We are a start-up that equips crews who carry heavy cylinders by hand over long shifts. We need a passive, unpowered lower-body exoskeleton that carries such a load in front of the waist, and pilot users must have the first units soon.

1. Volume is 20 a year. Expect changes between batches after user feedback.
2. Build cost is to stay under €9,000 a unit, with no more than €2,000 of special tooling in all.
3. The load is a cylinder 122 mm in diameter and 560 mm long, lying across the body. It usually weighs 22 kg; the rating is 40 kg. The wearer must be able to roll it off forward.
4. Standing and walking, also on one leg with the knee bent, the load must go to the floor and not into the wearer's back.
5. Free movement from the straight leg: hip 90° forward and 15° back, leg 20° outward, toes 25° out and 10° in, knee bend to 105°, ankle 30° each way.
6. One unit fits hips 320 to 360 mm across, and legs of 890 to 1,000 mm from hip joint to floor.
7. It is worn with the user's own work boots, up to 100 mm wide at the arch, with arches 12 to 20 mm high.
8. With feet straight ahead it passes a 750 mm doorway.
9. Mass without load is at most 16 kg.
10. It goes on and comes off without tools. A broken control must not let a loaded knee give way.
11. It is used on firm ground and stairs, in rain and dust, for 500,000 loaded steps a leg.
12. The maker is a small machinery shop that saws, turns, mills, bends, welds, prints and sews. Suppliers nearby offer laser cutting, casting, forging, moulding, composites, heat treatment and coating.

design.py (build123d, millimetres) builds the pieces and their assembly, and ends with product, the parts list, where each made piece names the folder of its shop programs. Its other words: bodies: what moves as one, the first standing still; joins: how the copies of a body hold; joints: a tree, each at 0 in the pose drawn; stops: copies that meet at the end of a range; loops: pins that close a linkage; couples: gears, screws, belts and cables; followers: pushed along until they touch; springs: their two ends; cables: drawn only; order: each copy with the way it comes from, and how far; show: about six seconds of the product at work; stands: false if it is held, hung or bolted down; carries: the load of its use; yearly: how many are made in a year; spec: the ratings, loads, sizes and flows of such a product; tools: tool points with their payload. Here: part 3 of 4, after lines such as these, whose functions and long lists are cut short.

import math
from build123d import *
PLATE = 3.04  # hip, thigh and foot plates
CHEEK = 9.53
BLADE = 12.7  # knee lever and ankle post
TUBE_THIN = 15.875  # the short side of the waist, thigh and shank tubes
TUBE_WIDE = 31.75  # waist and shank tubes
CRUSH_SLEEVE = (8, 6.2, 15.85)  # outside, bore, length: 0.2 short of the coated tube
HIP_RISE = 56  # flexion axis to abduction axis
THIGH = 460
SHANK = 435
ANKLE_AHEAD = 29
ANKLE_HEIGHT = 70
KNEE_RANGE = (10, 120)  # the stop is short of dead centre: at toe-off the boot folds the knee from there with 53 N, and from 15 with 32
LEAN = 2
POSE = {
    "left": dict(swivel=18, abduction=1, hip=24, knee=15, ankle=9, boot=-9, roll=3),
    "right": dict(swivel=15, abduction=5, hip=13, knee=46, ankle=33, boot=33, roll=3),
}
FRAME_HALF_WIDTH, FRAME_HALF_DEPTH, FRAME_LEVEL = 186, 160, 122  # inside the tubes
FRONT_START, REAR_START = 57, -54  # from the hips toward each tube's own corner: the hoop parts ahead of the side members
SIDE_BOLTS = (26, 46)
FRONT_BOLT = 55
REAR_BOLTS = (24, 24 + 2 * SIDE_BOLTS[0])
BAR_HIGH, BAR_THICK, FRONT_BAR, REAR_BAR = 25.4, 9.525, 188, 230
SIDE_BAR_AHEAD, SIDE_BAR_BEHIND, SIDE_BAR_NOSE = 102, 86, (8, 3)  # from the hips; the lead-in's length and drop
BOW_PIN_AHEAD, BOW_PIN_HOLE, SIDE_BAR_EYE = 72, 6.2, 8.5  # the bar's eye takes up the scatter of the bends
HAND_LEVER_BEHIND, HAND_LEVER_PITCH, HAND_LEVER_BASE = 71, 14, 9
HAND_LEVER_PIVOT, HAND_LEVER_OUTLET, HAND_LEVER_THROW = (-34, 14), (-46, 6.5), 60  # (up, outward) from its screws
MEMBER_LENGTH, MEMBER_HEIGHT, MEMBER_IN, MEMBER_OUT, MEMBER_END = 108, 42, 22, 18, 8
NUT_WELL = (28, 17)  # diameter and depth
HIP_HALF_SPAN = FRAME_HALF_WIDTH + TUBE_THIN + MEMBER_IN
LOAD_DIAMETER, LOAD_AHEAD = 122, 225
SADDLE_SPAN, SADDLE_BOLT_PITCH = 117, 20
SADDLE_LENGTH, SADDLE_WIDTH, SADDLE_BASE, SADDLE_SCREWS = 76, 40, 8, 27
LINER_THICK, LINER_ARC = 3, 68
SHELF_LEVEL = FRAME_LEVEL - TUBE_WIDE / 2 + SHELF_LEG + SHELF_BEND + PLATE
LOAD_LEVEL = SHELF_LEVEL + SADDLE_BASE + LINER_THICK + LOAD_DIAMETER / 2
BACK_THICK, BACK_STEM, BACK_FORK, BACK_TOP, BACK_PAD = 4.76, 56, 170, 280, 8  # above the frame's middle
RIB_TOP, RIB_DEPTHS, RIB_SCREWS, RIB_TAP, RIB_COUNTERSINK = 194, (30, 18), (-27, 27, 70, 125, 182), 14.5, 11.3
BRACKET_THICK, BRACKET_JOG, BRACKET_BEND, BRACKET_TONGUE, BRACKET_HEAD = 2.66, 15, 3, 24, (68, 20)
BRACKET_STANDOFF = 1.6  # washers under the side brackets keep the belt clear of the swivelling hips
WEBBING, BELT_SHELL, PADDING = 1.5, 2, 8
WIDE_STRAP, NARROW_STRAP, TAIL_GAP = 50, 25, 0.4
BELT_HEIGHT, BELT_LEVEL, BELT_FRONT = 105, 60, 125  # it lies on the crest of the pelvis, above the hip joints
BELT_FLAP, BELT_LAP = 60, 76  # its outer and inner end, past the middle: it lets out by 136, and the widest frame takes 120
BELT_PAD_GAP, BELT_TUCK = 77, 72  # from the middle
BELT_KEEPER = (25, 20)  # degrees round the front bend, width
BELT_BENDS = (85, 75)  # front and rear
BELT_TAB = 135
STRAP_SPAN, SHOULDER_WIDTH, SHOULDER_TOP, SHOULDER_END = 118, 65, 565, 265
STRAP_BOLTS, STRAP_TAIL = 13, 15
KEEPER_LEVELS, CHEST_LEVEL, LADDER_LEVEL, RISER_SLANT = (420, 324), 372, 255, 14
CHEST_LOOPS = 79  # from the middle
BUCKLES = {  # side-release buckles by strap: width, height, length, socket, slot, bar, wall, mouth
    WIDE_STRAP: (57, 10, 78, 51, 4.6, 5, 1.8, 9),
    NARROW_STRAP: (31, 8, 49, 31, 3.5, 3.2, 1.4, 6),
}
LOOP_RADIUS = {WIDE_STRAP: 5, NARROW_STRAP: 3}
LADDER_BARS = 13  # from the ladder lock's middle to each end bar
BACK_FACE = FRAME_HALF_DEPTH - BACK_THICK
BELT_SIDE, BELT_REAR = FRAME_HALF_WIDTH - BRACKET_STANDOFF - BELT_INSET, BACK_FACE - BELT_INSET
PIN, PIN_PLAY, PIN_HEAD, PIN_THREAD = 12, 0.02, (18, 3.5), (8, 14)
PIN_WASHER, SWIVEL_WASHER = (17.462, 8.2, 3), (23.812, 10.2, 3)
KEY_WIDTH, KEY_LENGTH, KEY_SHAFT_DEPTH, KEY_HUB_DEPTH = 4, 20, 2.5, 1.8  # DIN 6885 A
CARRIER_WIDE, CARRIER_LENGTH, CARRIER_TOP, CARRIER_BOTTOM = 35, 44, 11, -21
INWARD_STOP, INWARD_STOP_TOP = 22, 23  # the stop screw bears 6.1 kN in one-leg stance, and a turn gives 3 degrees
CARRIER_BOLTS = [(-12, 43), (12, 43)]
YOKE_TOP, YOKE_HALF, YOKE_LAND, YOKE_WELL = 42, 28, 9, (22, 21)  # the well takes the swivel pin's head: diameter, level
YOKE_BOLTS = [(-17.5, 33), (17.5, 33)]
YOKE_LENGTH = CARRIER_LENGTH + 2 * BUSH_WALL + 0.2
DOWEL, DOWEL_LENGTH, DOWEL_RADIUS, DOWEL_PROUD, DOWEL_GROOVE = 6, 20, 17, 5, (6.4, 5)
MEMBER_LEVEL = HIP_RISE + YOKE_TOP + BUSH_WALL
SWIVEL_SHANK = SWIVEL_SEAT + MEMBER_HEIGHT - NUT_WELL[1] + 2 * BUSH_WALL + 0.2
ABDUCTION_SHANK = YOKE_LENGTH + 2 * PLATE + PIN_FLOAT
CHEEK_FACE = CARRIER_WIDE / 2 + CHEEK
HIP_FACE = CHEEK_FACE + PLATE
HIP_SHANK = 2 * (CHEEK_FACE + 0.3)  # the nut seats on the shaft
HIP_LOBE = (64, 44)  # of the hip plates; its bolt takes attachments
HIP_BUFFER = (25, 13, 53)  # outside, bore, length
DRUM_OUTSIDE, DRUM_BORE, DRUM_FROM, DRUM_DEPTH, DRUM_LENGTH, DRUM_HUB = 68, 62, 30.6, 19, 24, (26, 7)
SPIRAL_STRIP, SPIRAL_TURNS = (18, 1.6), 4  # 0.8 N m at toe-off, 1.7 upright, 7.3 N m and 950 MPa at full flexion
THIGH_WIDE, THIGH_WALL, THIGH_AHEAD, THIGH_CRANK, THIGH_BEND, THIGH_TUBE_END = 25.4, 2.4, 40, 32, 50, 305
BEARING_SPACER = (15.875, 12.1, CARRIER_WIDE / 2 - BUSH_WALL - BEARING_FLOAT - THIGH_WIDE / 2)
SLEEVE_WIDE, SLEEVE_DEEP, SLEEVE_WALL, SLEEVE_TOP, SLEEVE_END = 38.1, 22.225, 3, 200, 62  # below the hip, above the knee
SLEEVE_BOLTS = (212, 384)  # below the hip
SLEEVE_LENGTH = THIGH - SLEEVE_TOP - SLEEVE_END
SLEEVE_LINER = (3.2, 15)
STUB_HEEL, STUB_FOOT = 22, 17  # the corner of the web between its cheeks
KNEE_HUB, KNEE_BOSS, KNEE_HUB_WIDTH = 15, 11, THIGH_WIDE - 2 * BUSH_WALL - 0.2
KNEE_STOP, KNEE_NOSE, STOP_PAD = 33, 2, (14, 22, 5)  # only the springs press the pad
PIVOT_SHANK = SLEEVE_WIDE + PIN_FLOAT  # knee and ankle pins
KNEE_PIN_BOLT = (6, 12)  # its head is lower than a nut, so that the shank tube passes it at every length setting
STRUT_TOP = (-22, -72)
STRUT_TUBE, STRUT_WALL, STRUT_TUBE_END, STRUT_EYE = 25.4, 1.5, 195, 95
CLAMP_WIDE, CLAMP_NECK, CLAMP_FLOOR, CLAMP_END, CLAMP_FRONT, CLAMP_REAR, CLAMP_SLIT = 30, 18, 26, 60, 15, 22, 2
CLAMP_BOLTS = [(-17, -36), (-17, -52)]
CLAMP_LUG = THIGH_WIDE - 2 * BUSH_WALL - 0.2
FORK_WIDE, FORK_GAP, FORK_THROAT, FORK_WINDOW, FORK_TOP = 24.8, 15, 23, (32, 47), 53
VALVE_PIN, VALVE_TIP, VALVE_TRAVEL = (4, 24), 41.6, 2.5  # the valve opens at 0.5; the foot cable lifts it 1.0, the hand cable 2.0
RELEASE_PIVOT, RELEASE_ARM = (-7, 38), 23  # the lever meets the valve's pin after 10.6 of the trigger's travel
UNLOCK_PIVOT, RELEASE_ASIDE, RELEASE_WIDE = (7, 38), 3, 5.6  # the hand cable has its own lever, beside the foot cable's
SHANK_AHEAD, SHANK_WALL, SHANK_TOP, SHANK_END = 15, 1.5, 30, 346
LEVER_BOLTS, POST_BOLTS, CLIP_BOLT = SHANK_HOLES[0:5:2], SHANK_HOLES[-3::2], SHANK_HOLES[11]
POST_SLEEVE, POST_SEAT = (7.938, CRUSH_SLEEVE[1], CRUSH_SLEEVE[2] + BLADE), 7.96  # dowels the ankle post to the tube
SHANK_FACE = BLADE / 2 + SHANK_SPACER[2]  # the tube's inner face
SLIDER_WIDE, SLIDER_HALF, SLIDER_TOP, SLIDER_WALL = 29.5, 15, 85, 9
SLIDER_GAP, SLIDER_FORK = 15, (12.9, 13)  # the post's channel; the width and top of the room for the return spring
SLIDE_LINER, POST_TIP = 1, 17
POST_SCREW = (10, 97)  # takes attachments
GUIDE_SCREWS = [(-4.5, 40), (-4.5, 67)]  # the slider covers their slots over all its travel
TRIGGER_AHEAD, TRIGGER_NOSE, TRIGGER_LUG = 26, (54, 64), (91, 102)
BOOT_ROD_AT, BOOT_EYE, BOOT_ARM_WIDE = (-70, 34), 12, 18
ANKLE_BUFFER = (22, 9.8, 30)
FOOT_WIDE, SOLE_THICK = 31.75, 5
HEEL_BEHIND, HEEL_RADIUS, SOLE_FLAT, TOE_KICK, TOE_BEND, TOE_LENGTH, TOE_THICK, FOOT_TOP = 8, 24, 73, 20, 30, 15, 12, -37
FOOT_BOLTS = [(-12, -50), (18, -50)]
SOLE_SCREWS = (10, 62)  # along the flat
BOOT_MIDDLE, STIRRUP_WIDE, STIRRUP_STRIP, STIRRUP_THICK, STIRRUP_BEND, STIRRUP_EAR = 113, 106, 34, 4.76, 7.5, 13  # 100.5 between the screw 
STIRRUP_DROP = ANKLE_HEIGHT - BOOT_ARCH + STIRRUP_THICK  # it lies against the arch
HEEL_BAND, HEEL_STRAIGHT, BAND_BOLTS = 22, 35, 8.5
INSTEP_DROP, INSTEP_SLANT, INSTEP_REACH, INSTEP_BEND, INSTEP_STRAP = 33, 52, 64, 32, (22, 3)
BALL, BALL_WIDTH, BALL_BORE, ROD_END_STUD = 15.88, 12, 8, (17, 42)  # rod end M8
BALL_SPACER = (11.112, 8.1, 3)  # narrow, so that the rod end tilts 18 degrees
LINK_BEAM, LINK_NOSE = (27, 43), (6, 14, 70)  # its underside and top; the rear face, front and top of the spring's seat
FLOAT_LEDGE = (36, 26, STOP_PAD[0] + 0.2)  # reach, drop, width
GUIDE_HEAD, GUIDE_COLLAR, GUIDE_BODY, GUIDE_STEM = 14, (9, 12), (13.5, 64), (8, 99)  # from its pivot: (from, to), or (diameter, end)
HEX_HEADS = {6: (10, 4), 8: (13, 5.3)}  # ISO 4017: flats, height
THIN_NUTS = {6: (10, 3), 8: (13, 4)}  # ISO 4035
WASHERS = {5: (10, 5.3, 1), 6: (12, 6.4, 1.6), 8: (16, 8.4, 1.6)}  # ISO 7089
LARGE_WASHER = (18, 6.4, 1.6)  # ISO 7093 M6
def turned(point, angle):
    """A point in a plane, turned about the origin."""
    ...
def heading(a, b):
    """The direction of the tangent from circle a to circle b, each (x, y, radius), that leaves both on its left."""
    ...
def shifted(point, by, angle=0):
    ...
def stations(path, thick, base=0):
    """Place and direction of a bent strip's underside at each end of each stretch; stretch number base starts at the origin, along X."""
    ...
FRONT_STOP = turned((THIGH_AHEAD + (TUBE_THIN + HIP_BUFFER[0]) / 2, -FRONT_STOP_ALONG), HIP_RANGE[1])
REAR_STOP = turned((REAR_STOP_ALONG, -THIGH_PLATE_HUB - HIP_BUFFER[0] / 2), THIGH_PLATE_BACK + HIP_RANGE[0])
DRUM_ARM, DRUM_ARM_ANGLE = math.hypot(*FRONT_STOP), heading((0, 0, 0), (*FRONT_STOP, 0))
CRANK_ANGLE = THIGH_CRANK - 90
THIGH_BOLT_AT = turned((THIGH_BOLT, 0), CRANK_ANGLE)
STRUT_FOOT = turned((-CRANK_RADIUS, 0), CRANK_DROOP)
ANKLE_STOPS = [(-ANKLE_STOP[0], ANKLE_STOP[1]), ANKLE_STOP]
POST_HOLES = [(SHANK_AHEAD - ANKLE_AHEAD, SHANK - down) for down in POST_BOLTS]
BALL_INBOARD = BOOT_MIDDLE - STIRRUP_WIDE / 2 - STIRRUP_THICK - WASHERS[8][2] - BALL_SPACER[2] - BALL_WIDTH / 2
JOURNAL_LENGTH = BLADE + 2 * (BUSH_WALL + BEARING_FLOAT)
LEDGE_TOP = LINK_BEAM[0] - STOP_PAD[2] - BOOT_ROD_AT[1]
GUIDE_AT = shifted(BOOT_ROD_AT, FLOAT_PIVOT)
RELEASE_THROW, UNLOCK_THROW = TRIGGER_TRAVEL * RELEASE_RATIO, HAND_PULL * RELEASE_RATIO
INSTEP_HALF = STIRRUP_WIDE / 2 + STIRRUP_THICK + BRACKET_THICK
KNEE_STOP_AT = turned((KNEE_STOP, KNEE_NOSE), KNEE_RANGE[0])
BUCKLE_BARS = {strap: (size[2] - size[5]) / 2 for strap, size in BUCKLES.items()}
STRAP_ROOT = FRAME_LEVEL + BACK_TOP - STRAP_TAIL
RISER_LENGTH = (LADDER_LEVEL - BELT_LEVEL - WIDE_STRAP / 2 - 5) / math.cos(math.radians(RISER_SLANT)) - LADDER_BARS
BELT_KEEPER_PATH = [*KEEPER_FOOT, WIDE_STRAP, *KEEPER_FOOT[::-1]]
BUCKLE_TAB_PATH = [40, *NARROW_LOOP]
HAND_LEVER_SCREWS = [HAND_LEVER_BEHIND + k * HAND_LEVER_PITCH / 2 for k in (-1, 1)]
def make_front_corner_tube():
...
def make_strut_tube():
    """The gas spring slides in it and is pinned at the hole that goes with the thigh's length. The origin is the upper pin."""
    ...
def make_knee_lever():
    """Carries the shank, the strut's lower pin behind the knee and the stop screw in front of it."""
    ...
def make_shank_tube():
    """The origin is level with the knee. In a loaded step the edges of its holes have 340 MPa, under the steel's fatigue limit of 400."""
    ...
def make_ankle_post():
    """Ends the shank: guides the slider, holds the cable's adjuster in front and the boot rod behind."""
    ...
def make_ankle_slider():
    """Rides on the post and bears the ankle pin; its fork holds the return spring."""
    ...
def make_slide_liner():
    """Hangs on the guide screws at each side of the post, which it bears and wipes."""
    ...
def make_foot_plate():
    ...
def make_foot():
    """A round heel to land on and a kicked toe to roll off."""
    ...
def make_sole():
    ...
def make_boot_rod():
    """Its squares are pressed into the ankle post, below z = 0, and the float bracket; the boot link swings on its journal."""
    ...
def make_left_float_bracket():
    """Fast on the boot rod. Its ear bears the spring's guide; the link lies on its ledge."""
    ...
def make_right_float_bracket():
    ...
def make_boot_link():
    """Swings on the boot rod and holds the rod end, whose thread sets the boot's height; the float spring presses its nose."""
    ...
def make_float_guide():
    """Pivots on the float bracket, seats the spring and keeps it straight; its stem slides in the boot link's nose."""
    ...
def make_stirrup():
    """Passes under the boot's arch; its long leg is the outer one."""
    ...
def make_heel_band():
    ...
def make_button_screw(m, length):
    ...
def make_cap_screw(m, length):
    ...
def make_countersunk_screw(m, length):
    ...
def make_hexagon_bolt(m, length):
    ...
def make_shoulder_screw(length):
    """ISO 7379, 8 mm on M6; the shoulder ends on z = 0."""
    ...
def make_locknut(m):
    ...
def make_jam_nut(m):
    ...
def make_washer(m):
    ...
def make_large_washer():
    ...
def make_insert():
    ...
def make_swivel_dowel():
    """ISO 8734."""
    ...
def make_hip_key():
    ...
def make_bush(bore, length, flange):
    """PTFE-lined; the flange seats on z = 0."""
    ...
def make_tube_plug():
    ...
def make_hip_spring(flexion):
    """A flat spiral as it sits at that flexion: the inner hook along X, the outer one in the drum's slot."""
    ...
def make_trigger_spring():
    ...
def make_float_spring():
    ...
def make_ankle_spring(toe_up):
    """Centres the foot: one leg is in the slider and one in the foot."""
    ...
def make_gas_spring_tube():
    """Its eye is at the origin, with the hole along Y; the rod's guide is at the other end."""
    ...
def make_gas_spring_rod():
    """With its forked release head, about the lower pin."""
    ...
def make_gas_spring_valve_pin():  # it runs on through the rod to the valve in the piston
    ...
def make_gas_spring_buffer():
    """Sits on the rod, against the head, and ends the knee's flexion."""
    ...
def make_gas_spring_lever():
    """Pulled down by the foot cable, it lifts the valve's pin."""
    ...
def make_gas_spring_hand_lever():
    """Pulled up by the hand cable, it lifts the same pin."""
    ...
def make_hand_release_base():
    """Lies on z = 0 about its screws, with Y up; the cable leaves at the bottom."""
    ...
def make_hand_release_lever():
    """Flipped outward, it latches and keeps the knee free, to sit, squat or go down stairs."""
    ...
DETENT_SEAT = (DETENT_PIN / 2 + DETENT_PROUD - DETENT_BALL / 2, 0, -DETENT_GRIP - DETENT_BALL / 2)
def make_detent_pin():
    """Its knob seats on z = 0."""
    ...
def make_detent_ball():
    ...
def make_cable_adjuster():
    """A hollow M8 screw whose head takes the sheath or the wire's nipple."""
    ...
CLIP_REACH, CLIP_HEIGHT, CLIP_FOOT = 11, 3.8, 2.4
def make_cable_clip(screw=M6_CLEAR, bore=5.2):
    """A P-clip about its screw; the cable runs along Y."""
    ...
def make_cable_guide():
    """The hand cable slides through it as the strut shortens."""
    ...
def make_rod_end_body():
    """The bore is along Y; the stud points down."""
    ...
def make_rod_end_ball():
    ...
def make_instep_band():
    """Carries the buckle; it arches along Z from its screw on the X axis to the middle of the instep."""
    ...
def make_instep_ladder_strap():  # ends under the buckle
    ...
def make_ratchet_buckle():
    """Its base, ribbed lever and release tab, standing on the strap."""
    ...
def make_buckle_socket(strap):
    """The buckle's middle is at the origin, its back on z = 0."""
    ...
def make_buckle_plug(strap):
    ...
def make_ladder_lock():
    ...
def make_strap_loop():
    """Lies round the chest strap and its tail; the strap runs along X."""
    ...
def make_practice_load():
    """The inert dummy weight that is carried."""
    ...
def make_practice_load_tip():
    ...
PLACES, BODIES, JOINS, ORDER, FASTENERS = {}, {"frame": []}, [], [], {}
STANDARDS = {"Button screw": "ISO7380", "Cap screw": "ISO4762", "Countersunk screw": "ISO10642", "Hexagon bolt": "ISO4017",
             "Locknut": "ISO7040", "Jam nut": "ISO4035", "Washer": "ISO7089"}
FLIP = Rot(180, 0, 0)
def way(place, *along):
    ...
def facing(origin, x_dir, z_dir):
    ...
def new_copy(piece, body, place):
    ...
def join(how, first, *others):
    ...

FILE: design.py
class Bench:
    """A group of pieces that is built aside, step by step."""

    def __init__(self, name, steps=None):
        self.name, self.steps = name, [] if steps is None else steps

    def step(self, names, direction, travel):
        self.steps.append({"put": names, "from": direction, "travel": travel} if self.steps else {"put": names})
        return names

    def put(self, piece, body, place, side=(0, 0, 1), travel=25):
        """Adds a copy, which comes from that side of its own."""
        return self.step([new_copy(piece, body, place)], way(place, *side), travel)[0]

    def thread(self, piece, body, place):
        """Adds a strap, which is threaded through its buckle."""
        name = new_copy(piece, body, place)
        self.steps.append({"put": [name], "in_place": "threaded"})
        return name

    def take(self, group, direction, travel):
        ORDER.append({"group": group.name, "steps": group.steps})
        self.step(["@" + group.name], direction, travel)

    def standard(self, kind, body, place, m, length=None):
        size = f"M{m}x{length}" if length else f"M{m}"
        FASTENERS[f"{kind} {size}"] = f"{STANDARDS[kind]} {size}"
        return self.put(f"{kind} {size}", body, place, travel=(length or 14) + 2)

    def washer(self, body, face, m):
        """Lays a washer on a face and gives the new face."""
        self.standard("Washer", body, face, m)
        return face * Pos(0, 0, WASHERS[m][2])

    def screw(self, body, face, m, length, kind="Button screw", washer=False):
        return self.standard(kind, body, self.washer(body, face, m) if washer else face, m, length)

    def nut(self, body, face, m, washer=True):
        return self.standard("Locknut", body, self.washer(body, face, m) if washer else face, m)

    def large_washer(self, body, face):
        self.put("Large washer", body, face, travel=10)
        return face * Pos(0, 0, LARGE_WASHER[2])

    def pin_washer(self, body, face):
        self.put("Pin washer", body, face)
        return face * Pos(0, 0, PIN_WASHER[2])

    def pin_nut(self, body, face):
        self.nut(body, self.pin_washer(body, face), PIN_THREAD[0], washer=False)

    def bolt(self, body, face, m, length, grip, kind="Button screw", washers=(False, True)):
        self.screw(body, face, m, length, kind, washers[0])
        self.nut(body, face * Pos(0, 0, -grip) * FLIP, m, washers[1])

    def shoulder_screw(self, body, face, length):
        end = face * Pos(0, 0, -length)
        name = self.put(f"Shoulder screw 8x{length}", body, end, travel=length + 13)
        self.nut(body, end * FLIP, 6)
        return name

    def bushes(self, size, body, housing, middle, length):
        """A flanged bush pressed into each end of a bore."""
        for end in (middle, middle * FLIP):
            join("press", self.put(f"Bush {size}", body, end * Pos(0, 0, length / 2), travel=30), housing)

    def crush_sleeve(self, body, face):
        self.put("Crush sleeve", body, face * Pos(0, 0, -(TUBE_THIN + CRUSH_SLEEVE[2]) / 2))


def strut_line(knee):
    """The strut's length between its pins, and its angle to the thigh."""
    foot = shifted((0, -THIGH), STRUT_FOOT, -knee)
    return math.dist(STRUT_TOP, foot), heading((*STRUT_TOP, 0), (*foot, 0)) + 90


class Leg:
    """The links of one leg: on each, X is forward, Y up, and Z toward the wearer's right."""

    def __init__(self, side, waist):
        self.side, self.out, self.pose, self.named = side, 1 if side == "right" else -1, POSE[side], {}
        pose, out = self.pose, self.out
        length, swing = strut_line(pose["knee"])
        self.yoke = waist * facing((-out * HIP_HALF_SPAN, 0, HIP_RISE), (0, -1, 0), (-1, 0, 0)) * Rot(0, -out * pose["swivel"], 0)
        self.carrier = self.yoke * Rot(-out * pose["abduction"], 0, 0) * Pos(0, -HIP_RISE)
        self.thigh = self.carrier * Rot(0, 0, pose["hip"])
        self.knee = self.thigh * Pos(0, -THIGH)
        self.strut = self.thigh * Pos(*STRUT_TOP) * Rot(0, 0, swing)
        self.rod = self.strut * Pos(0, -length)
        self.shank = self.knee * Rot(0, 0, -pose["knee"])
        self.ankle = self.shank * Pos(ANKLE_AHEAD, -SHANK, out * (SHANK_FACE - BLADE / 2))
        self.foot = self.ankle * Rot(0, 0, pose["ankle"])
        self.ball = self.ankle * Pos(0, 0, -out * BALL_INBOARD)
        self.guide = self.ball * Location((*GUIDE_AT, 0), (0, 90, 0))
        self.binding = self.ball * Rot(0, 0, pose["boot"]) * Rot(out * pose["roll"], 0, 0)

    def body(self, link):
        return f"{self.side} {link}"

    def outer(self, link, at, across):
        """A face that looks outward, across from the middle plane."""
        return link * Pos(*at, self.out * across) * (FLIP if self.out < 0 else Pos())

    def inner(self, link, at, across):
        """A face that looks inward, across from the middle plane toward the wearer."""
        return self.outer(link, at, -across) * FLIP

    def plate(self, bench, piece, body, link, across, travel=25):
        """Lays a plate on from the side; across is negative on the inner side."""
        return bench.put(piece, body, link * Pos(0, 0, self.out * across), (0, 0, math.copysign(1, self.out * across)), travel)

    def sole(self):
        return self.foot * Location((-HEEL_BEHIND, -ANKLE_HEIGHT, 0), (-90, 0, 0))


WAIST = Pos(0, 0, -(Leg("right", Rot(0, -LEAN, 0)).sole() * make_sole()).bounding_box().min.Z) * Rot(0, -LEAN, 0)
LEGS = [Leg(side, WAIST) for side in POSE]
SIDES = (1, -1)  # the wearer's left and right


def corner_place(side, end, start):
    """end is 1 at the rear and -1 in front."""
    return WAIST * facing((side * (FRAME_HALF_WIDTH + TUBE_THIN / 2), end * start, FRAME_LEVEL), (0, end, 0), (0, 0, side * end))


def bar_place(end):
    return WAIST * Location((0, end * (FRAME_HALF_DEPTH + TUBE_THIN / 2), FRAME_LEVEL), (90, 0, 0))


def hoop_inside(side, behind):
    return WAIST * facing((side * FRAME_HALF_WIDTH, behind, FRAME_LEVEL), (0, 0, -1), (-side, 0, 0))


def hoop_outside(side, behind):
    return WAIST * facing((side * (FRAME_HALF_WIDTH + TUBE_THIN), behind, FRAME_LEVEL), (0, side, 0), (side, 0, 0))

def build_hoop(bench):
    """The rear of the hoop: two corner tubes, three bars and two side members, with the back plate, belt brackets and hand releases."""
    bench.put("Rear bar", "frame", bar_place(1))
    for side in SIDES:
        bench.put("Rear corner tube", "frame", corner_place(side, 1, REAR_START), (0, -1, 0), REAR_BAR / 2)
    back = bar_place(1) * Pos(0, 0, TUBE_THIN / 2)
    plate = bench.put("Back plate", "frame", back)
    bench.put("Back rib", "frame", back * facing((0, 0, 0), (0, 1, 0), (-1, 0, 0)), (0, 1, 0))
    for up in RIB_SCREWS:
        bench.screw("frame", back * Pos(0, up, BACK_THICK), 5, 16, "Countersunk screw")
    join("glue", bench.put("Back pad", "frame", back * Pos(0, 0, BACK_THICK)), plate)
    for side in SIDES:
        bench.put("Belt bracket", "frame", back * Location((side * sum(REAR_BOLTS) / 2, BRACKET_HEAD[1] / 2, BACK_THICK), -90))
        for x in REAR_BOLTS:
            bench.bolt("frame", back * Pos(side * x, 0, BACK_THICK + BRACKET_THICK), 6, 35, BRACKET_THICK + BACK_THICK + TUBE_THIN)
    for leg, side in zip(LEGS, SIDES):
        inside = WAIST * facing((side * (FRAME_HALF_WIDTH + TUBE_THIN / 2), 0, FRAME_LEVEL), (0, 1, 0), (1, 0, 0))
        leg.named["side bar"] = bench.put("Side bar", "frame", inside, (-1, 0, 0), SIDE_BAR_BEHIND - REAR_START + 5)
        member = Bench(leg.body("side member"))
        place = WAIST * Location((side * HIP_HALF_SPAN, 0, MEMBER_LEVEL), -90 * side)
        bore = MEMBER_HEIGHT - NUT_WELL[1]
        leg.named["member"] = member.put("Side member", "frame", place)
        member.bushes("16x12", "frame", leg.named["member"], place * Pos(0, 0, bore / 2), bore)
        bench.take(member, way(place, 0, 1, 0), 30)
        for end in (1, -1):
            bench.screw("frame", hoop_inside(side, end * SIDE_BOLTS[1]), 6, 30, washer=True)
        seats = [bench.washer("frame", hoop_inside(side, end * SIDE_BOLTS[0]), 6) for end in (1, -1)]
        bench.put("Belt bracket", "frame", hoop_inside(side, 0) * Pos(-BRACKET_HEAD[1] / 2, 0, BRACKET_STANDOFF))
        for washer in seats:
            bench.screw("frame", washer * Pos(0, 0, BRACKET_THICK), 6, 30)
        base = hoop_outside(side, HAND_LEVER_BEHIND)
        unit = [new_copy("Hand release base", "frame", base), new_copy("Hand release lever", leg.body("hand lever"), base * Pos(0, *HAND_LEVER_PIVOT))]
        leg.named["hand release"] = bench.step(unit, way(base, 0, 0, 1), 30)
        for behind in HAND_LEVER_SCREWS:
            bench.screw("frame", hoop_inside(side, behind), 5, 25, washer=True)


def build_bow(bench):
    """The front of the hoop, with the load rest. With two pins pulled it slides off, and the wearer steps in or out."""
    bow = Bench("front bow")
    bow.put("Front bar", "bow", bar_place(-1))
    for leg, side in zip(LEGS, SIDES):
        leg.named["front tube"] = bow.put("Front corner tube", "bow", corner_place(side, -1, FRONT_START), (0, -1, 0), FRONT_BAR / 2)
        bow.bolt("bow", bar_place(-1) * Pos(side * FRONT_BOLT, 0, TUBE_THIN / 2), 6, 30, TUBE_THIN, washers=(True, True))
    build_load_rest(bow)
    bench.take(bow, way(WAIST, 0, -1, 0), 80)
    for leg, side in zip(LEGS, SIDES):
        face = hoop_outside(side, -BOW_PIN_AHEAD)
        unit = [new_copy("Detent pin", leg.body("bow pin"), face), new_copy("Detent ball", leg.body("detent"), face * Pos(*DETENT_SEAT))]
        leg.named["bow pin"], leg.named["detent"] = bench.step(unit, way(face, 0, 0, 1), 30)  # the ball gives way in the hole and springs out behind it


def build_load_rest(bench):
    hollow = LOAD_DIAMETER / 2 + LINER_THICK
    for leg, side in zip(LEGS, SIDES):
        face = WAIST * facing((side * SADDLE_SPAN, -FRAME_HALF_DEPTH - TUBE_THIN, FRAME_LEVEL), (0, 0, 1), (0, -1, 0))
        holes = [face * Pos(0, k * SADDLE_BOLT_PITCH / 2) for k in (-1, 1)]
        for hole in holes:
            bench.crush_sleeve("bow", hole)
        bench.put("Saddle bracket", "bow", face * Pos(-TUBE_WIDE / 2, 0))
        for hole in holes:
            bench.bolt("bow", hole * Pos(0, 0, PLATE), 6, 30, PLATE + TUBE_THIN)
        group, shelf = Bench(leg.body("saddle")), WAIST * Location((side * SADDLE_SPAN, -LOAD_AHEAD, SHELF_LEVEL), 90)
        saddle = group.put("Saddle", "bow", shelf)
        for k in (-1, 1):
            join("press", group.put("Insert", "bow", shelf * Pos(k * SADDLE_SCREWS, 0) * FLIP), saddle)  # melted in by its knurl
        liner = shelf * Pos(0, 0, SADDLE_BASE + hollow) * Rot(0, LINER_ARC / 2, 0) * Pos(0, 0, -hollow)
        join("glue", *group.step([new_copy("Saddle liner", "bow", liner)], way(shelf, 0, 0, 1), 25), saddle)
        bench.take(group, way(shelf, 0, 0, 1), 25)
        for k in (-1, 1):
            bench.screw("bow", shelf * Pos(k * SADDLE_SCREWS, 0, -PLATE) * FLIP, 5, 10)


def build_harness(bench):
    def chest(x, z, angle=0):
        return WAIST * Location((x, -BELT_FRONT, z), (90, 0, angle))

    def belt(gap, inset):
        return WAIST * Location((gap, inset - BELT_FRONT, BELT_LEVEL), (-90, 0, 0))

    def buckle(name, place):
        return sewn.step([new_copy(f"{name} buckle {half}", "frame", place) for half in ("plug", "socket")], way(place, 0, 0, 1), 20)

    sewn = Bench("harness")
    shell = sewn.put("Belt shell", "frame", belt(-BELT_FLAP, 0))
    join("glue", shell, sewn.put("Belt pad", "frame", belt(BELT_PAD_GAP, BELT_SHELL), (0, -1, 0), BELT_HEIGHT + 5))  # the foam is laminated on
    join("sew", shell, sewn.put("Belt tab", "frame", chest(0, BELT_LEVEL + (BELT_HEIGHT - BELT_TAB) / 2)))
    _, socket = buckle("Belt", chest(0, BELT_LEVEL) * Pos(0, 0, WEBBING))
    # The pulled end of the belt, of each riser and of the chest strap is laced round two bars, which jam it
    join("sew", sewn.thread("Belt webbing", "frame", belt(BUCKLE_BARS[WIDE_STRAP], -WEBBING)), shell, socket)
    bend = chest(BELT_SIDE - BELT_BENDS[0], BELT_LEVEL, 90) * Location((0, 0, -BELT_BENDS[0]), (BELT_KEEPER[0], 0, 0))
    join("sew", shell, sewn.put("Belt keeper", "frame", bend * Pos(-stations(BELT_KEEPER_PATH, WEBBING)[-1][0][0] / 2, 0, BELT_BENDS[0])))
    roots, webbings = [WAIST * facing((side * STRAP_SPAN, BACK_FACE, STRAP_ROOT), (0, 0, 1), (0, -1, 0)) for side in SIDES], []
    for side, root in zip(SIDES, roots):
        line = chest(side * STRAP_SPAN, LADDER_LEVEL, -90 - side * RISER_SLANT)
        lock = sewn.put("Ladder lock", "frame", line * Pos(0, 0, WEBBING + LOOP_RADIUS[NARROW_STRAP]))
        riser = join("sew", sewn.thread("Riser strap", "frame", line * Location((LADDER_BARS + RISER_LENGTH, 0, 0), 180)), shell)
        join("tie", riser, lock)
        tab = sewn.thread("Buckle tab", "frame", line * Pos(-LADDER_BARS - BUCKLE_TAB_PATH[0], 0))
        webbings.append(sewn.put("Shoulder webbing", "frame", root, (1, 0, 0), 100))
        join("sew", tab, lock, webbings[-1])
        join("glue", webbings[-1], sewn.put("Shoulder pad", "frame", root * Pos(2 * STRAP_TAIL, 0, WEBBING), (0, 1, 0), SHOULDER_WIDTH))
        join("sew", webbings[-1], *[sewn.put("Strap keeper", "frame", chest(side * STRAP_SPAN, level)) for level in KEEPER_LEVELS])
    halves = buckle("Chest", chest(0, CHEST_LEVEL) * Pos(0, 0, WEBBING + LOOP_RADIUS[NARROW_STRAP] - BUCKLES[NARROW_STRAP][1] / 2))
    for side, webbing, half, piece, how in zip(SIDES, webbings, halves, ("Chest pull strap", "Chest strap"), ("tie", "sew")):
        loop = sewn.put("Strap loop", "frame", chest(side * CHEST_LOOPS, CHEST_LEVEL))
        strap = sewn.thread(piece, "frame", chest(side * (STRAP_SPAN + WIDE_STRAP / 2), CHEST_LEVEL, 90 + 90 * side))
        join("sew", strap, webbing, loop)
        join(how, strap, half)
    bench.take(sewn, way(WAIST, 0, 0, 1), 460)
    for side, root in zip(SIDES, roots):
        for k in (-1, 1):
            bench.bolt("frame", root * Pos(STRAP_TAIL, k * STRAP_BOLTS, WEBBING), 5, 16, WEBBING + BACK_THICK, washers=(True, True))
        for at, inward in (((side * (BELT_SIDE - BELT_SHELL), 0), (-side, 0, 0)), ((side * sum(REAR_BOLTS) / 2, BELT_REAR - BELT_SHELL), (0, -1, 0))):
            bench.bolt("frame", WAIST * facing((*at, BELT_LEVEL), (0, 0, 1), inward), 5, 16, BELT_SHELL + WEBBING + BRACKET_THICK, washers=(True, True))


def build_hip(bench, leg):
    """The thigh's top is threaded on the hip shaft between the cheeks; carrier, plates and stops follow."""
    def cheek(name, side):
        group = Bench(leg.body(name))
        place = leg.carrier * Rot(0, 90 - 90 * side, 0)
        housing = group.put("Hip cheek", carrier, place * Pos(0, 0, CHEEK_FACE - CHEEK / 2))
        join("press", group.put("Bush 12x9", carrier, place * Pos(0, 0, CARRIER_WIDE / 2) * FLIP), housing)
        bench.take(group, inward, 70)

    thigh, carrier, inward = leg.body("thigh"), leg.body("carrier"), way(leg.thigh, 0, 0, -leg.out)
    crank, plates = leg.thigh * Rot(0, 0, CRANK_ANGLE), THIGH_WIDE / 2 + PLATE
    top = Bench(leg.body("thigh top"))
    head = top.put("Thigh head", thigh, crank)
    leg.named["thigh tube"] = top.put("Thigh tube", thigh, leg.thigh, (*turned((1, 0), CRANK_ANGLE), 0), 45)
    join("weld", head, leg.named["thigh tube"])  # TIG all round, through the wall, with matching filler; dressed flush, then hardened as one
    for side in SIDES:
        leg.named["thigh plate"] = leg.plate(top, "Thigh plate", thigh, leg.thigh, side * (plates - PLATE / 2))
    top.bolt(thigh, leg.outer(leg.thigh, THIGH_BOLT_AT, plates), 6, 40, 2 * plates, "Cap screw", (False, False))  # in shear; 3 N m only, on the hollow tube

    bench.put("Hip shaft", thigh, leg.inner(crank, (0, 0), -HIP_SHANK / 2))
    cheek("outer cheek", leg.out)
    bench.put("Bearing spacer", thigh, leg.inner(leg.thigh, (0, 0), -THIGH_WIDE / 2 - BEARING_SPACER[2]), travel=60)
    bench.put("Hip key", thigh, crank * Location((PIN / 2 - KEY_SHAFT_DEPTH, 0, 0), (0, 90, 0)))
    bench.take(top, inward, 60)
    bench.put("Bearing spacer", thigh, leg.inner(leg.thigh, (0, 0), THIGH_WIDE / 2), travel=30)
    cheek("inner cheek", -leg.out)
    bench.pin_nut(thigh, leg.inner(leg.thigh, (0, 0), HIP_SHANK / 2))

    block, axis = Bench(leg.body("carrier block")), leg.carrier * Location((0, HIP_RISE, 0), (0, -90 * leg.out, 0))
    leg.named["carrier"] = block.put("Carrier block", carrier, axis)
    block.bushes("12x9", carrier, leg.named["carrier"], axis, CARRIER_LENGTH)
    ledge = axis * Location((-INWARD_STOP, CARRIER_TOP, 0), (-90, 0, 0))
    block.standard("Jam nut", carrier, ledge, 8)
    leg.named["inward stop"] = block.screw(carrier, ledge * Pos(0, 0, INWARD_STOP_TOP - HEX_HEADS[8][1] - CARRIER_TOP), 8, 16, "Hexagon bolt")
    bench.take(block, way(leg.carrier, 0, 1, 0), 40)
    leg.plate(bench, "Outer hip plate", carrier, leg.carrier, HIP_FACE - PLATE / 2, 30)
    for name, at in (("front buffer", FRONT_STOP), ("rear buffer", REAR_STOP)):
        bench.put("Hip stop sleeve", carrier, leg.inner(leg.carrier, at, -CHEEK_FACE))
        leg.named[name] = bench.put("Hip buffer", carrier, leg.inner(leg.carrier, at, -HIP_BUFFER[2] / 2), travel=55)
    leg.plate(bench, "Inner hip plate", carrier, leg.carrier, PLATE / 2 - HIP_FACE)
    for at in CARRIER_BOLTS:
        bench.bolt(carrier, leg.outer(leg.carrier, at, HIP_FACE), 6, 70, 2 * HIP_FACE, "Cap screw", (False, False))
    bench.bolt(carrier, leg.inner(leg.carrier, REAR_STOP, HIP_FACE), 8, 75, 2 * HIP_FACE)
    for face in (leg.inner, leg.outer):
        bench.bolt(carrier, face(leg.carrier, HIP_LOBE, HIP_FACE), 8, 16, PLATE, washers=(True, False))


def build_hip_spring(bench, leg):
    carrier, arm = leg.body("carrier"), leg.carrier * Rot(0, 0, DRUM_ARM_ANGLE)
    middle = DRUM_FROM + SPIRAL_STRIP[0] / 2 - 0.1
    leg.named["hip spring"] = leg.plate(bench, f"Hip spring {leg.side}", carrier, leg.thigh * Rot(0, 0, CRANK_ANGLE), middle)
    drum, mouth = Bench(leg.body("drum")), leg.outer(arm, (0, 0), DRUM_FROM)
    housing = drum.put("Spring drum", carrier, mouth)
    join("press", drum.put("Bush 8x5.5", carrier, mouth * Pos(0, 0, DRUM_DEPTH) * FLIP), housing)
    leg.plate(drum, "Drum arm", carrier, arm, DRUM_FROM + DRUM_LENGTH + PLATE / 2)
    for at in DRUM_SCREWS:
        drum.screw(carrier, mouth * Pos(*at, DRUM_LENGTH + PLATE), 4, 8)
    bench.put("Arm spacer", carrier, bench.washer(carrier, leg.outer(leg.carrier, FRONT_STOP, HIP_FACE), 8))
    bench.take(drum, way(mouth, 0, 0, 1), 30)  # then wound 10 degrees, with the thigh on its rear stop
    outside = DRUM_FROM + DRUM_LENGTH + PLATE
    bench.bolt(carrier, leg.outer(leg.carrier, FRONT_STOP, outside), 8, 100, outside + HIP_FACE, "Hexagon bolt")


def build_yoke(bench, leg):
    yoke, group = leg.body("yoke"), Bench(leg.body("yoke"))
    block, ears = leg.yoke * Rot(0, -90 * leg.out, 0), YOKE_LENGTH / 2 + PLATE
    front = leg.yoke * Rot(0, 90, 0)
    leg.named["yoke"] = group.put("Yoke block", yoke, block)
    pin = group.put("Swivel pin", yoke, leg.yoke * Location((0, YOKE_WELL[1], 0), (-90, 0, 0)), (0, 0, -1), 75)
    leg.named["dowel"] = group.put("Swivel dowel", yoke, leg.yoke * Location((DOWEL_RADIUS, YOKE_TOP + DOWEL_PROUD - DOWEL_LENGTH, 0), (-90, 0, 0)))
    join("press", leg.named["yoke"], pin, leg.named["dowel"])
    for side in SIDES:
        group.put("Yoke ear", yoke, front * Pos(0, 0, side * (ears - PLATE / 2)), (0, 0, side))
    for at in YOKE_BOLTS:
        group.bolt(yoke, front * Pos(*at, ears), 6, 65, 2 * ears, "Cap screw")
    bench.take(group, way(leg.yoke, 0, 1, 0), 50)
    bench.put("Abduction pin", yoke, front * Pos(0, 0, ears) * FLIP, (0, 0, -1), 68)
    bench.pin_nut(yoke, front * Pos(0, 0, ears - ABDUCTION_SHANK) * FLIP)


def build_knee(bench, leg):
    """The sleeve and the knee's fork go on the thigh tube, then the lever goes into the fork."""
    thigh, shank = leg.body("thigh"), leg.body("shank")
    fork = Bench(leg.body("knee fork"))
    stub = fork.put("Knee stub", thigh, leg.knee)
    leg.named["stop pad"] = join("glue", fork.put("Stop pad", thigh, leg.knee * Location((KNEE_STOP, STUB_FOOT, 0), (90, 0, 0))), stub)
    sleeve = leg.thigh * Pos(THIGH_AHEAD, -SLEEVE_TOP)
    for side in SIDES:
        leg.plate(fork, "Sleeve liner", thigh, sleeve, side * (THIGH_WIDE + SLEEVE_LINER[0]) / 2)
    fork.put("Thigh sleeve", thigh, sleeve, (0, 1, 0), SLEEVE_LENGTH + 5)
    upper, lower = (leg.inner(leg.thigh, (THIGH_AHEAD, -down), SLEEVE_WIDE / 2) for down in SLEEVE_BOLTS)
    fork.bolt(thigh, lower, 8, 50, SLEEVE_WIDE, washers=(False, False))
    bench.take(fork, way(leg.thigh, 0, -1, 0), THIGH_TUBE_END - SLEEVE_TOP + 5)
    bench.bolt(thigh, upper, 8, 50, SLEEVE_WIDE, washers=(False, False))

    group = Bench(leg.body("knee lever"))
    lever = group.put("Knee lever", shank, leg.shank)
    group.bushes("12x9", shank, lever, leg.shank, KNEE_HUB_WIDTH)  # each bears 2 kN when one fully bent leg carries the load
    group.bushes("8x5.5", shank, lever, leg.shank * Pos(*STRUT_FOOT), BLADE)
    nose = leg.shank * Location((*KNEE_STOP_AT, 0), KNEE_RANGE[0]) * Rot(-90, 0, 0)
    group.standard("Jam nut", shank, nose, 6)
    leg.named["stop screw"] = group.screw(shank, nose * Pos(0, 0, STUB_FOOT - STOP_PAD[2] - HEX_HEADS[6][1] - KNEE_NOSE), 6, 20, "Hexagon bolt")
    bench.take(group, way(leg.knee, 0, -1, 0), 50)
    bench.put("Knee pin", thigh, leg.outer(leg.knee, (0, 0), -SLEEVE_WIDE / 2), (0, 0, -1), 55)
    face = bench.large_washer(thigh, leg.outer(leg.knee, (0, 0), PIVOT_SHANK - SLEEVE_WIDE / 2))
    bench.screw(thigh, face, *KNEE_PIN_BOLT, "Hexagon bolt")  # with threadlocker


def build_strut(bench, leg):
    thigh, strut, group = leg.body("thigh"), leg.body("strut"), Bench(leg.body("strut"))
    clamp = group.put("Strut clamp", strut, leg.strut)
    group.bushes("8x5.5", strut, clamp, leg.strut, CLAMP_LUG)
    join("clamp", clamp, group.put("Strut tube", strut, leg.strut, (0, -1, 0), 40))
    unit = [new_copy("Gas spring tube", strut, leg.strut * Location((0, -STRUT_EYE, 0), (90, 0, 0))), new_copy("Gas spring rod", leg.body("rod"), leg.rod),
            new_copy("Gas spring buffer", leg.body("rod"), leg.rod * Location((0, FORK_TOP, 0), (-90, 0, 0))),
            new_copy("Gas spring valve pin", leg.body("valve"), leg.rod * Location((0, VALVE_TIP, 0), (-90, 0, 0))),
            new_copy("Gas spring lever", leg.body("release"), leg.rod * Location((*RELEASE_PIVOT, RELEASE_ASIDE), -RELEASE_THROW / 2)),
            new_copy("Gas spring hand lever", leg.body("unlock"), leg.rod * Pos(*UNLOCK_PIVOT, -RELEASE_ASIDE))]
    leg.named["gas tube"], _, leg.named["gas buffer"], *leg.named["valve gear"] = unit
    leg.named["gas spring"] = group.step(unit, way(leg.strut, 0, -1, 0), STRUT_TUBE_END - STRUT_EYE + 15)
    face = group.pin_washer(strut, leg.inner(leg.strut, (0, -STRUT_EYE), STRUT_TUBE / 2))
    group.shoulder_screw(strut, group.washer(strut, face, 8), 30)
    group.put("Cable guide", strut, leg.outer(leg.strut, CLAMP_BOLTS[0], CLAMP_WIDE / 2))
    for at, guide in zip(CLAMP_BOLTS, (CLIP_FOOT, 0)):
        group.bolt(strut, leg.inner(leg.strut, at, CLAMP_WIDE / 2), 5, 40, CLAMP_WIDE + guide, "Cap screw", (False, not guide))
    bench.take(group, way(leg.strut, -1, 0, 0), 50)
    faces = [bench.pin_washer(thigh, face(leg.strut, (0, 0), THIGH_WIDE / 2 + PLATE)) for face in (leg.inner, leg.outer)]
    bench.shoulder_screw(thigh, bench.washer(thigh, faces[0], 8), 40)
    bench.shoulder_screw(leg.body("rod"), leg.outer(leg.rod, (0, 0), FORK_WIDE / 2), 25)


def build_shank(bench, leg):
    shank, group = leg.body("shank"), Bench(leg.body("shank tube"))
    outside, place = SHANK_FACE + TUBE_THIN, leg.shank * Pos(SHANK_AHEAD, 0, leg.out * (SHANK_FACE + TUBE_THIN / 2))
    tube = group.put("Shank tube", shank, place)
    join("press", group.put("Tube plug", shank, place * Location((0, -SHANK_TOP, 0), (-90, 0, 0))), tube)
    group.crush_sleeve(shank, leg.outer(leg.shank, (SHANK_AHEAD, -CLIP_BOLT), outside))
    clip = leg.inner(leg.shank, (SHANK_AHEAD, -CLIP_BOLT), -SHANK_FACE)
    group.put("Cable clip", shank, clip)
    group.bolt(shank, clip * Pos(0, 0, CLIP_FOOT), 6, 30, CLIP_FOOT + TUBE_THIN)
    for down in LEVER_BOLTS:
        bench.put("Shank spacer", shank, leg.outer(leg.shank, (SHANK_AHEAD, -down), BLADE / 2))
    bench.take(group, way(leg.shank, 0, 0, leg.out), 30)
    for down in LEVER_BOLTS:
        face = bench.large_washer(shank, leg.outer(leg.shank, (SHANK_AHEAD, -down), outside))
        bench.bolt(shank, face, 6, 60, LARGE_WASHER[2] + outside + BLADE / 2)


def build_boot_link(bench, leg):
    """A rising boot pulls at the post with 100 N at most, so the trigger stays seated, and the knee locked, until the leg is unloaded."""
    shank, link, upright = leg.body("shank"), leg.body("link"), Rot(90, 0, 0)
    rod = bench.put("Boot rod", shank, leg.inner(leg.ankle, BOOT_ROD_AT, BLADE / 2))
    group, face = Bench(leg.body("float bracket")), leg.ball * Pos(*BOOT_ROD_AT, leg.out * JOURNAL_LENGTH / 2)
    bracket = leg.named["float bracket"] = group.put(f"{leg.side.title()} float bracket", shank, face)
    pad = face * Location((FLOAT_LEDGE[0] - 1 - STOP_PAD[1] / 2, LEDGE_TOP, -leg.out * FLOAT_LEDGE[2] / 2), (-90, 0, 90))
    leg.named["float pad"] = join("glue", group.put("Stop pad", shank, pad), bracket)
    bench.take(group, way(leg.ball, 0, 0, -leg.out), 30)
    join("press", rod, leg.named["post"], bracket)

    group = Bench(leg.body("boot link"))
    leg.named["link"] = group.put("Boot link", link, leg.ball)
    group.bushes("10x7", link, leg.named["link"], leg.ball * Pos(*BOOT_ROD_AT), BLADE)
    group.standard("Jam nut", link, leg.ball * Pos(0, LINK_BEAM[0]) * upright, 8)
    unit = [new_copy("Rod end body", link, leg.ball * upright), new_copy("Rod end ball", leg.body("binding"), leg.binding * upright)]
    group.step(unit, way(leg.ball, 0, -1, 0), 30)
    leg.named["float spring"] = group.put("Float spring", leg.body("guide"), leg.guide * Pos(0, 0, GUIDE_COLLAR[1]), (0, 1, 0))
    group.put("Float guide", leg.body("guide"), leg.guide, (0, 0, -1), GUIDE_STEM[1])
    build_binding(group, leg)
    bench.take(group, way(leg.ball, 0, 0, -leg.out), 25)
    head = bench.large_washer(shank, leg.inner(leg.ball, BOOT_ROD_AT, JOURNAL_LENGTH / 2))
    nut = bench.large_washer(shank, leg.outer(leg.ankle, BOOT_ROD_AT, BLADE / 2))
    bench.screw(shank, head, 6, 70)
    bench.nut(shank, nut, 6, washer=False)
    ear = leg.inner(leg.ball, GUIDE_AT, -JOURNAL_LENGTH / 2)
    bench.put("Crush sleeve", shank, ear)
    bench.screw(shank, ear * Pos(0, 0, CRUSH_SLEEVE[2]), 6, 25, washer=True)


def build_ankle(bench, leg):
    shank, slider, foot = leg.body("shank"), leg.body("slider"), leg.body("foot")
    ankle, riding, standing = Bench(leg.body("ankle")), Bench(leg.body("slider")), Bench(leg.body("foot"))
    lug = leg.ankle * Location((TRIGGER_AHEAD, TRIGGER_LUG[1], 0), (-90, 0, 0))
    nose = leg.ankle * Location((TRIGGER_AHEAD, TRIGGER_NOSE[0], 0), (90, 0, 0))
    leg.named["post"] = ankle.put("Ankle post", shank, leg.ankle)
    ankle.screw(shank, leg.inner(leg.ankle, POST_SCREW, BLADE / 2), 5, 10)
    leg.named["slider"] = riding.put("Ankle slider", slider, leg.ankle)
    riding.bushes("12x9", slider, leg.named["slider"], leg.ankle, SLIDER_WIDE)
    for side in SIDES:
        riding.put("Slide liner", slider, leg.ankle * Pos(0, 0, side * (SLIDER_GAP - SLIDE_LINER) / 2), (-1, 0, 0))
    for group, body, face in ((ankle, shank, lug), (riding, slider, nose)):
        group.standard("Jam nut", body, face, 8)
        group.put("Cable adjuster", body, face * Pos(0, 0, THIN_NUTS[8][1]))
    leg.named["trigger spring"] = riding.put("Trigger spring", shank, lug * Pos(0, 0, TRIGGER_NOSE[1] - TRIGGER_LUG[1]))
    ankle.take(riding, way(leg.ankle, 0, -1, 0), 70)
    for at in GUIDE_SCREWS:
        leg.named["guide"] = ankle.shoulder_screw(slider, leg.inner(leg.ankle, at, SLIDER_WIDE / 2), 30)
    leg.named["ankle spring"] = ankle.put(f"Ankle spring {leg.side}", slider, leg.ankle, (0, -1, 0), 40)

    plates = FOOT_WIDE / 2 + PLATE
    join("glue", standing.put("Foot", foot, leg.foot), standing.put("Sole", foot, leg.sole(), (0, 0, -1), 35))
    for x in SOLE_SCREWS:
        standing.screw(foot, leg.sole() * Pos(x, 0, 1) * FLIP, 4, 10, "Countersunk screw")
    leg.plate(standing, "Foot plate", foot, leg.foot, plates - PLATE / 2)
    for name, at in zip(("heel buffer", "toe buffer"), ANKLE_STOPS):
        standing.put("Ankle stop sleeve", foot, leg.inner(leg.foot, at, -FOOT_WIDE / 2))
        leg.named[name] = standing.put("Ankle buffer", foot, leg.inner(leg.foot, at, -ANKLE_BUFFER[2] / 2), travel=35)
    leg.plate(standing, "Foot plate", foot, leg.foot, PLATE / 2 - plates)
    for at in FOOT_BOLTS + ANKLE_STOPS:
        standing.bolt(foot, leg.inner(leg.foot, at, plates), 6, 50, 2 * plates)
    ankle.take(standing, way(leg.foot, 0, -1, 0), 60)
    ankle.put("Pivot pin", foot, leg.outer(leg.foot, (0, 0), -plates), (0, 0, -1), 55)
    ankle.pin_nut(foot, leg.outer(leg.foot, (0, 0), PIVOT_SHANK - plates))
    build_boot_link(ankle, leg)

    bench.take(ankle, way(leg.ankle, 0, -1, 0), 60)
    for at in POST_HOLES:
        bench.put("Post sleeve", shank, leg.outer(leg.ankle, at, (TUBE_THIN - POST_SLEEVE[2]) / 2), travel=35)
        bench.bolt(shank, leg.outer(leg.ankle, at, BLADE / 2 + TUBE_THIN), 6, 40, BLADE + TUBE_THIN, washers=(True, True))


def build_binding(bench, leg):
    binding, group = leg.body("binding"), Bench(leg.body("binding"))
    boot, half = leg.binding * Pos(0, 0, leg.out * (BALL_INBOARD - BOOT_MIDDLE)), STIRRUP_WIDE / 2
    group.put("Stirrup", binding, boot * facing((0, -STIRRUP_DROP, leg.out * (half - STIRRUP_BEND)), (0, 0, -leg.out), (0, 1, 0)))
    group.put("Heel band", binding, boot * Location((STIRRUP_STRIP / 2, -INSTEP_DROP, -INSTEP_HALF), 180), (1, 0, 0), 40)
    for face in (leg.outer, leg.inner):
        group.bolt(binding, face(boot, (-BAND_BOLTS, -INSTEP_DROP), -half), 5, 16, INSTEP_HALF - half)
    arch = boot * facing((BAND_BOLTS, -INSTEP_DROP, 0), (0, 0, -leg.out), (*turned((1, 0), INSTEP_SLANT), 0))
    straps = [new_copy(piece, binding, arch) for piece in ("Instep band", "Instep ladder strap")]
    group.step([*straps, new_copy("Ratchet buckle", binding, arch * Pos(0, 0, INSTEP_REACH + INSTEP_STRAP[1]))], way(arch, 0, 0, 1), 40)
    for face in (leg.outer, leg.inner):
        group.bolt(binding, face(boot, (BAND_BOLTS, -INSTEP_DROP), -half), 5, 20, INSTEP_HALF - half + INSTEP_STRAP[1])
    face = group.washer(binding, leg.outer(boot, (0, 0), half + STIRRUP_THICK), 8)
    group.put("Ball spacer", binding, face)
    bench.take(group, way(leg.binding, 0, 0, -leg.out), 30)
    bench.screw(binding, leg.inner(boot, (0, 0), -half), 8, 35)
    face = leg.outer(leg.binding, (0, 0), BALL_WIDTH / 2)
    bench.put("Ball spacer", binding, face, travel=16)
    bench.nut(binding, face * Pos(0, 0, BALL_SPACER[2]), 8, washer=False)


def build_leg(bench, leg):
    group = Bench(leg.body("leg"))
    for build in (build_hip, build_yoke, build_hip_spring, build_knee, build_strut, build_shank, build_ankle):
        build(group, leg)
    bench.take(group, way(leg.yoke, 0, -1, 0), 60)
    shoulder = leg.yoke * Location((0, YOKE_WELL[1] + SWIVEL_SHANK, 0), (-90, 0, 0))
    bench.put("Swivel washer", leg.body("yoke"), shoulder)
    bench.nut(leg.body("yoke"), shoulder * Pos(0, 0, SWIVEL_WASHER[2]), 10, washer=False)


def build():
    bench = Bench("exoskeleton", ORDER)
    build_hoop(bench)
    build_harness(bench)
    for leg in LEGS:
        build_leg(bench, leg)
    build_bow(bench)
    place = WAIST * Location((0, -LOAD_AHEAD, LOAD_LEVEL), (0, 90, 0))
    load = bench.step([new_copy(piece, "bow", place) for piece in ("Practice load", "Practice load tip")], way(WAIST, 0, 0, 1), 40)
    join("rests", load[0], "Saddle liner-1", "Saddle liner-2")


def copies(piece, shape):
    return [place * shape for place in PLACES[piece]]


build()

if __name__ == "__main__":
    assembly = Compound(children=[
        *copies("Rear bar", make_rear_bar()),  # Rear bar
        *copies("Front bar", make_front_bar()),  # Front bar
        *copies("Side bar", make_side_bar()),  # Side bar
        *copies("Rear corner tube", make_rear_corner_tube()),  # Rear corner tube
        *copies("Front corner tube", make_front_corner_tube()),  # Front corner tube
        *copies("Back plate", make_back_plate()),  # Back plate
        *copies("Back rib", make_back_rib()),  # Back rib
        *copies("Back pad", make_back_pad()),  # Back pad
        *copies("Belt bracket", make_belt_bracket()),  # Belt bracket
        *copies("Side member", make_side_member()),  # Side member
        *copies("Hand release base", make_hand_release_base()),  # Hand release base
        *copies("Hand release lever", make_hand_release_lever()),  # Hand release lever
        *copies("Detent pin", make_detent_pin()),  # Detent pin
        *copies("Detent ball", make_detent_ball()),  # Detent ball
        *copies("Bush 16x12", make_bush(16, 12, 24)),  # Bush 16x12
        *copies("Crush sleeve", make_crush_sleeve()),  # Crush sleeve
        *copies("Saddle bracket", make_saddle_bracket()),  # Saddle bracket
        *copies("Saddle", make_saddle()),  # Saddle
        *copies("Insert", make_insert()),  # Insert
        *copies("Saddle liner", make_saddle_liner()),  # Saddle liner
        *copies("Belt shell", make_belt_shell()),  # Belt shell
        *copies("Belt pad", make_belt_pad()),  # Belt pad
        *copies("Belt keeper", make_belt_keeper()),  # Belt keeper

        *copies("Belt tab", make_belt_tab()),  # Belt tab
        *copies("Belt buckle plug", make_buckle_plug(WIDE_STRAP)),  # Belt buckle plug
        *copies("Belt buckle socket", make_buckle_socket(WIDE_STRAP)),  # Belt buckle socket
        *copies("Belt webbing", make_belt_webbing()),  # Belt webbing
        *copies("Ladder lock", make_ladder_lock()),  # Ladder lock
        *copies("Riser strap", make_riser_strap()),  # Riser strap
        *copies("Buckle tab", make_buckle_tab()),  # Buckle tab
        *copies("Shoulder webbing", make_shoulder_webbing()),  # Shoulder webbing
        *copies("Shoulder pad", make_shoulder_pad()),  # Shoulder pad
        *copies("Strap keeper", make_strap_keeper()),  # Strap keeper
        *copies("Chest buckle plug", make_buckle_plug(NARROW_STRAP)),  # Chest buckle plug
        *copies("Chest buckle socket", make_buckle_socket(NARROW_STRAP)),  # Chest buckle socket
        *copies("Chest pull strap", make_chest_pull_strap()),  # Chest pull strap
        *copies("Chest strap", make_chest_strap()),  # Chest strap
        *copies("Strap loop", make_strap_loop()),  # Strap loop
        *copies("Thigh head", make_thigh_head()),  # Thigh head
        *copies("Thigh tube", make_thigh_tube()),  # Thigh tube
        *copies("Thigh plate", make_thigh_plate()),  # Thigh plate
        *copies("Hip shaft", make_hip_shaft()),  # Hip shaft
        *copies("Hip cheek", make_hip_cheek()),  # Hip cheek
        *copies("Bearing spacer", make_bearing_spacer()),  # Bearing spacer
        *copies("Hip key", make_hip_key()),  # Hip key
        *copies("Pin washer", make_pin_washer()),  # Pin washer
        *copies("Carrier block", make_carrier_block()),  # Carrier block
        *copies("Bush 12x9", make_bush(12, 9, 20)),  # Bush 12x9
        *copies("Outer hip plate", make_outer_hip_plate()),  # Outer hip plate
        *copies("Hip stop sleeve", make_hip_stop_sleeve()),  # Hip stop sleeve
        *copies("Hip buffer", make_hip_buffer()),  # Hip buffer
        *copies("Inner hip plate", make_inner_hip_plate()),  # Inner hip plate
        *copies("Yoke block", make_yoke_block()),  # Yoke block
        *copies("Swivel pin", make_swivel_pin()),  # Swivel pin
        *copies("Swivel dowel", make_swivel_dowel()),  # Swivel dowel
        *copies("Yoke ear", make_yoke_ear()),  # Yoke ear
        *copies("Abduction pin", make_abduction_pin()),  # Abduction pin
        *copies("Hip spring left", make_hip_spring(POSE["left"]["hip"])),  # Hip spring left
        *copies("Spring drum", make_spring_drum()),  # Spring drum
        *copies("Bush 8x5.5", make_bush(8, 5.5, 15)),  # Bush 8x5.5
        *copies("Drum arm", make_drum_arm()),  # Drum arm
        *copies("Arm spacer", make_arm_spacer()),  # Arm spacer
        *copies("Knee stub", make_knee_stub()),  # Knee stub
        *copies("Stop pad", make_stop_pad()),  # Stop pad
        *copies("Sleeve liner", make_sleeve_liner()),  # Sleeve liner
        *copies("Thigh sleeve", make_thigh_sleeve()),  # Thigh sleeve
        *copies("Knee lever", make_knee_lever()),  # Knee lever
        *copies("Knee pin", make_knee_pin()),  # Knee pin
        *copies("Pivot pin", make_pivot_pin()),  # Pivot pin
        *copies("Strut clamp", make_strut_clamp()),  # Strut clamp
        *copies("Strut tube", make_strut_tube()),  # Strut tube
        *copies("Gas spring tube", make_gas_spring_tube()),  # Gas spring tube
        *copies("Gas spring rod", make_gas_spring_rod()),  # Gas spring rod
        *copies("Gas spring buffer", make_gas_spring_buffer()),  # Gas spring buffer
        *copies("Gas spring valve pin", make_gas_spring_valve_pin()),  # Gas spring valve pin
        *copies("Gas spring lever", make_gas_spring_lever()),  # Gas spring lever
        *copies("Gas spring hand lever", make_gas_spring_hand_lever()),  # Gas spring hand lever
        *copies("Cable guide", make_cable_guide()),  # Cable guide
        *copies("Shoulder screw 8x30", make_shoulder_screw(30)),  # Shoulder screw 8x30
        *copies("Shoulder screw 8x40", make_shoulder_screw(40)),  # Shoulder screw 8x40
        *copies("Shoulder screw 8x25", make_shoulder_screw(25)),  # Shoulder screw 8x25
        *copies("Shank tube", make_shank_tube()),  # Shank tube
        *copies("Tube plug", make_tube_plug()),  # Tube plug
        *copies("Cable clip", make_cable_clip()),  # Cable clip
        *copies("Shank spacer", make_shank_spacer()),  # Shank spacer
        *copies("Ankle post", make_ankle_post()),  # Ankle post
        *copies("Ankle slider", make_ankle_slider()),  # Ankle slider
        *copies("Slide liner", make_slide_liner()),  # Slide liner
        *copies("Post sleeve", make_post_sleeve()),  # Post sleeve
        *copies("Cable adjuster", make_cable_adjuster()),  # Cable adjuster
        *copies("Trigger spring", make_trigger_spring()),  # Trigger spring
        *copies("Ankle spring left", make_ankle_spring(POSE["left"]["ankle"])),  # Ankle spring left
        *copies("Foot", make_foot()),  # Foot
        *copies("Sole", make_sole()),  # Sole
        *copies("Foot plate", make_foot_plate()),  # Foot plate
        *copies("Ankle stop sleeve", make_ankle_stop_sleeve()),  # Ankle stop sleeve
        *copies("Ankle buffer", make_ankle_buffer()),  # Ankle buffer
        *copies("Rod end body", make_rod_end_body()),  # Rod end body
        *copies("Rod end ball", make_rod_end_ball()),  # Rod end ball
        *copies("Stirrup", make_stirrup()),  # Stirrup
        *copies("Heel band", make_heel_band()),  # Heel band
        *copies("Boot rod", make_boot_rod()),  # Boot rod
        *copies("Boot link", make_boot_link()),  # Boot link
        *copies("Bush 10x7", make_bush(10, 7, 18)),  # Bush 10x7
        *copies("Left float bracket", make_left_float_bracket()),  # Left float bracket
        *copies("Right float bracket", make_right_float_bracket()),  # Right float bracket
        *copies("Float guide", make_float_guide()),  # Float guide
        *copies("Float spring", make_float_spring()),  # Float spring
        *copies("Ball spacer", make_ball_spacer()),  # Ball spacer
        *copies("Large washer", make_large_washer()),  # Large washer
        *copies("Instep band", make_instep_band()),  # Instep band
        *copies("Instep ladder strap", make_instep_ladder_strap()),  # Instep ladder strap
        *copies("Ratchet buckle", make_ratchet_buckle()),  # Ratchet buckle
        *copies("Swivel washer", make_swivel_washer()),  # Swivel washer
        *copies("Hip spring right", make_hip_spring(POSE["right"]["hip"])),  # Hip spring right
        *copies("Ankle spring right", make_ankle_spring(POSE["right"]["ankle"])),  # Ankle spring right
        *copies("Practice load", make_practice_load()),  # Practice load
        *copies("Practice load tip", make_practice_load_tip()),  # Practice load tip
        *copies("Button screw M4x8", make_button_screw(4, 8)),  # Button screw M4x8
        *copies("Button screw M5x10", make_button_screw(5, 10)),  # Button screw M5x10
        *copies("Button screw M5x16", make_button_screw(5, 16)),  # Button screw M5x16
        *copies("Button screw M5x20", make_button_screw(5, 20)),  # Button screw M5x20
        *copies("Button screw M5x25", make_button_screw(5, 25)),  # Button screw M5x25
        *copies("Button screw M6x25", make_button_screw(6, 25)),  # Button screw M6x25
        *copies("Button screw M6x30", make_button_screw(6, 30)),  # Button screw M6x30
        *copies("Button screw M6x35", make_button_screw(6, 35)),  # Button screw M6x35
        *copies("Button screw M6x40", make_button_screw(6, 40)),  # Button screw M6x40
        *copies("Button screw M6x50", make_button_screw(6, 50)),  # Button screw M6x50
        *copies("Button screw M6x60", make_button_screw(6, 60)),  # Button screw M6x60
        *copies("Button screw M6x70", make_button_screw(6, 70)),  # Button screw M6x70
        *copies("Button screw M8x16", make_button_screw(8, 16)),  # Button screw M8x16
        *copies("Button screw M8x35", make_button_screw(8, 35)),  # Button screw M8x35
        *copies("Button screw M8x50", make_button_screw(8, 50)),  # Button screw M8x50
        *copies("Button screw M8x75", make_button_screw(8, 75)),  # Button screw M8x75
        *copies("Cap screw M5x40", make_cap_screw(5, 40)),  # Cap screw M5x40
        *copies("Cap screw M6x40", make_cap_screw(6, 40)),  # Cap screw M6x40
        *copies("Cap screw M6x65", make_cap_screw(6, 65)),  # Cap screw M6x65
        *copies("Cap screw M6x70", make_cap_screw(6, 70)),  # Cap screw M6x70
        *copies("Countersunk screw M4x10", make_countersunk_screw(4, 10)),  # Countersunk screw M4x10
        *copies("Countersunk screw M5x16", make_countersunk_screw(5, 16)),  # Countersunk screw M5x16
        *copies("Hexagon bolt M6x12", make_hexagon_bolt(*KNEE_PIN_BOLT)),  # Hexagon bolt M6x12
        *copies("Hexagon bolt M6x20", make_hexagon_bolt(6, 20)),  # Hexagon bolt M6x20
        *copies("Hexagon bolt M8x16", make_hexagon_bolt(8, 16)),  # Hexagon bolt M8x16
        *copies("Hexagon bolt M8x100", make_hexagon_bolt(8, 100)),  # Hexagon bolt M8x100
        *copies("Jam nut M6", make_jam_nut(6)),  # Jam nut M6
        *copies("Jam nut M8", make_jam_nut(8)),  # Jam nut M8
        *copies("Locknut M10", make_locknut(10)),  # Locknut M10
        *copies("Locknut M5", make_locknut(5)),  # Locknut M5
        *copies("Locknut M6", make_locknut(6)),  # Locknut M6
        *copies("Locknut M8", make_locknut(8)),  # Locknut M8
        *copies("Washer M5", make_washer(5)),  # Washer M5
        *copies("Washer M6", make_washer(6)),  # Washer M6
        *copies("Washer M8", make_washer(8)),  # Washer M8
    ])
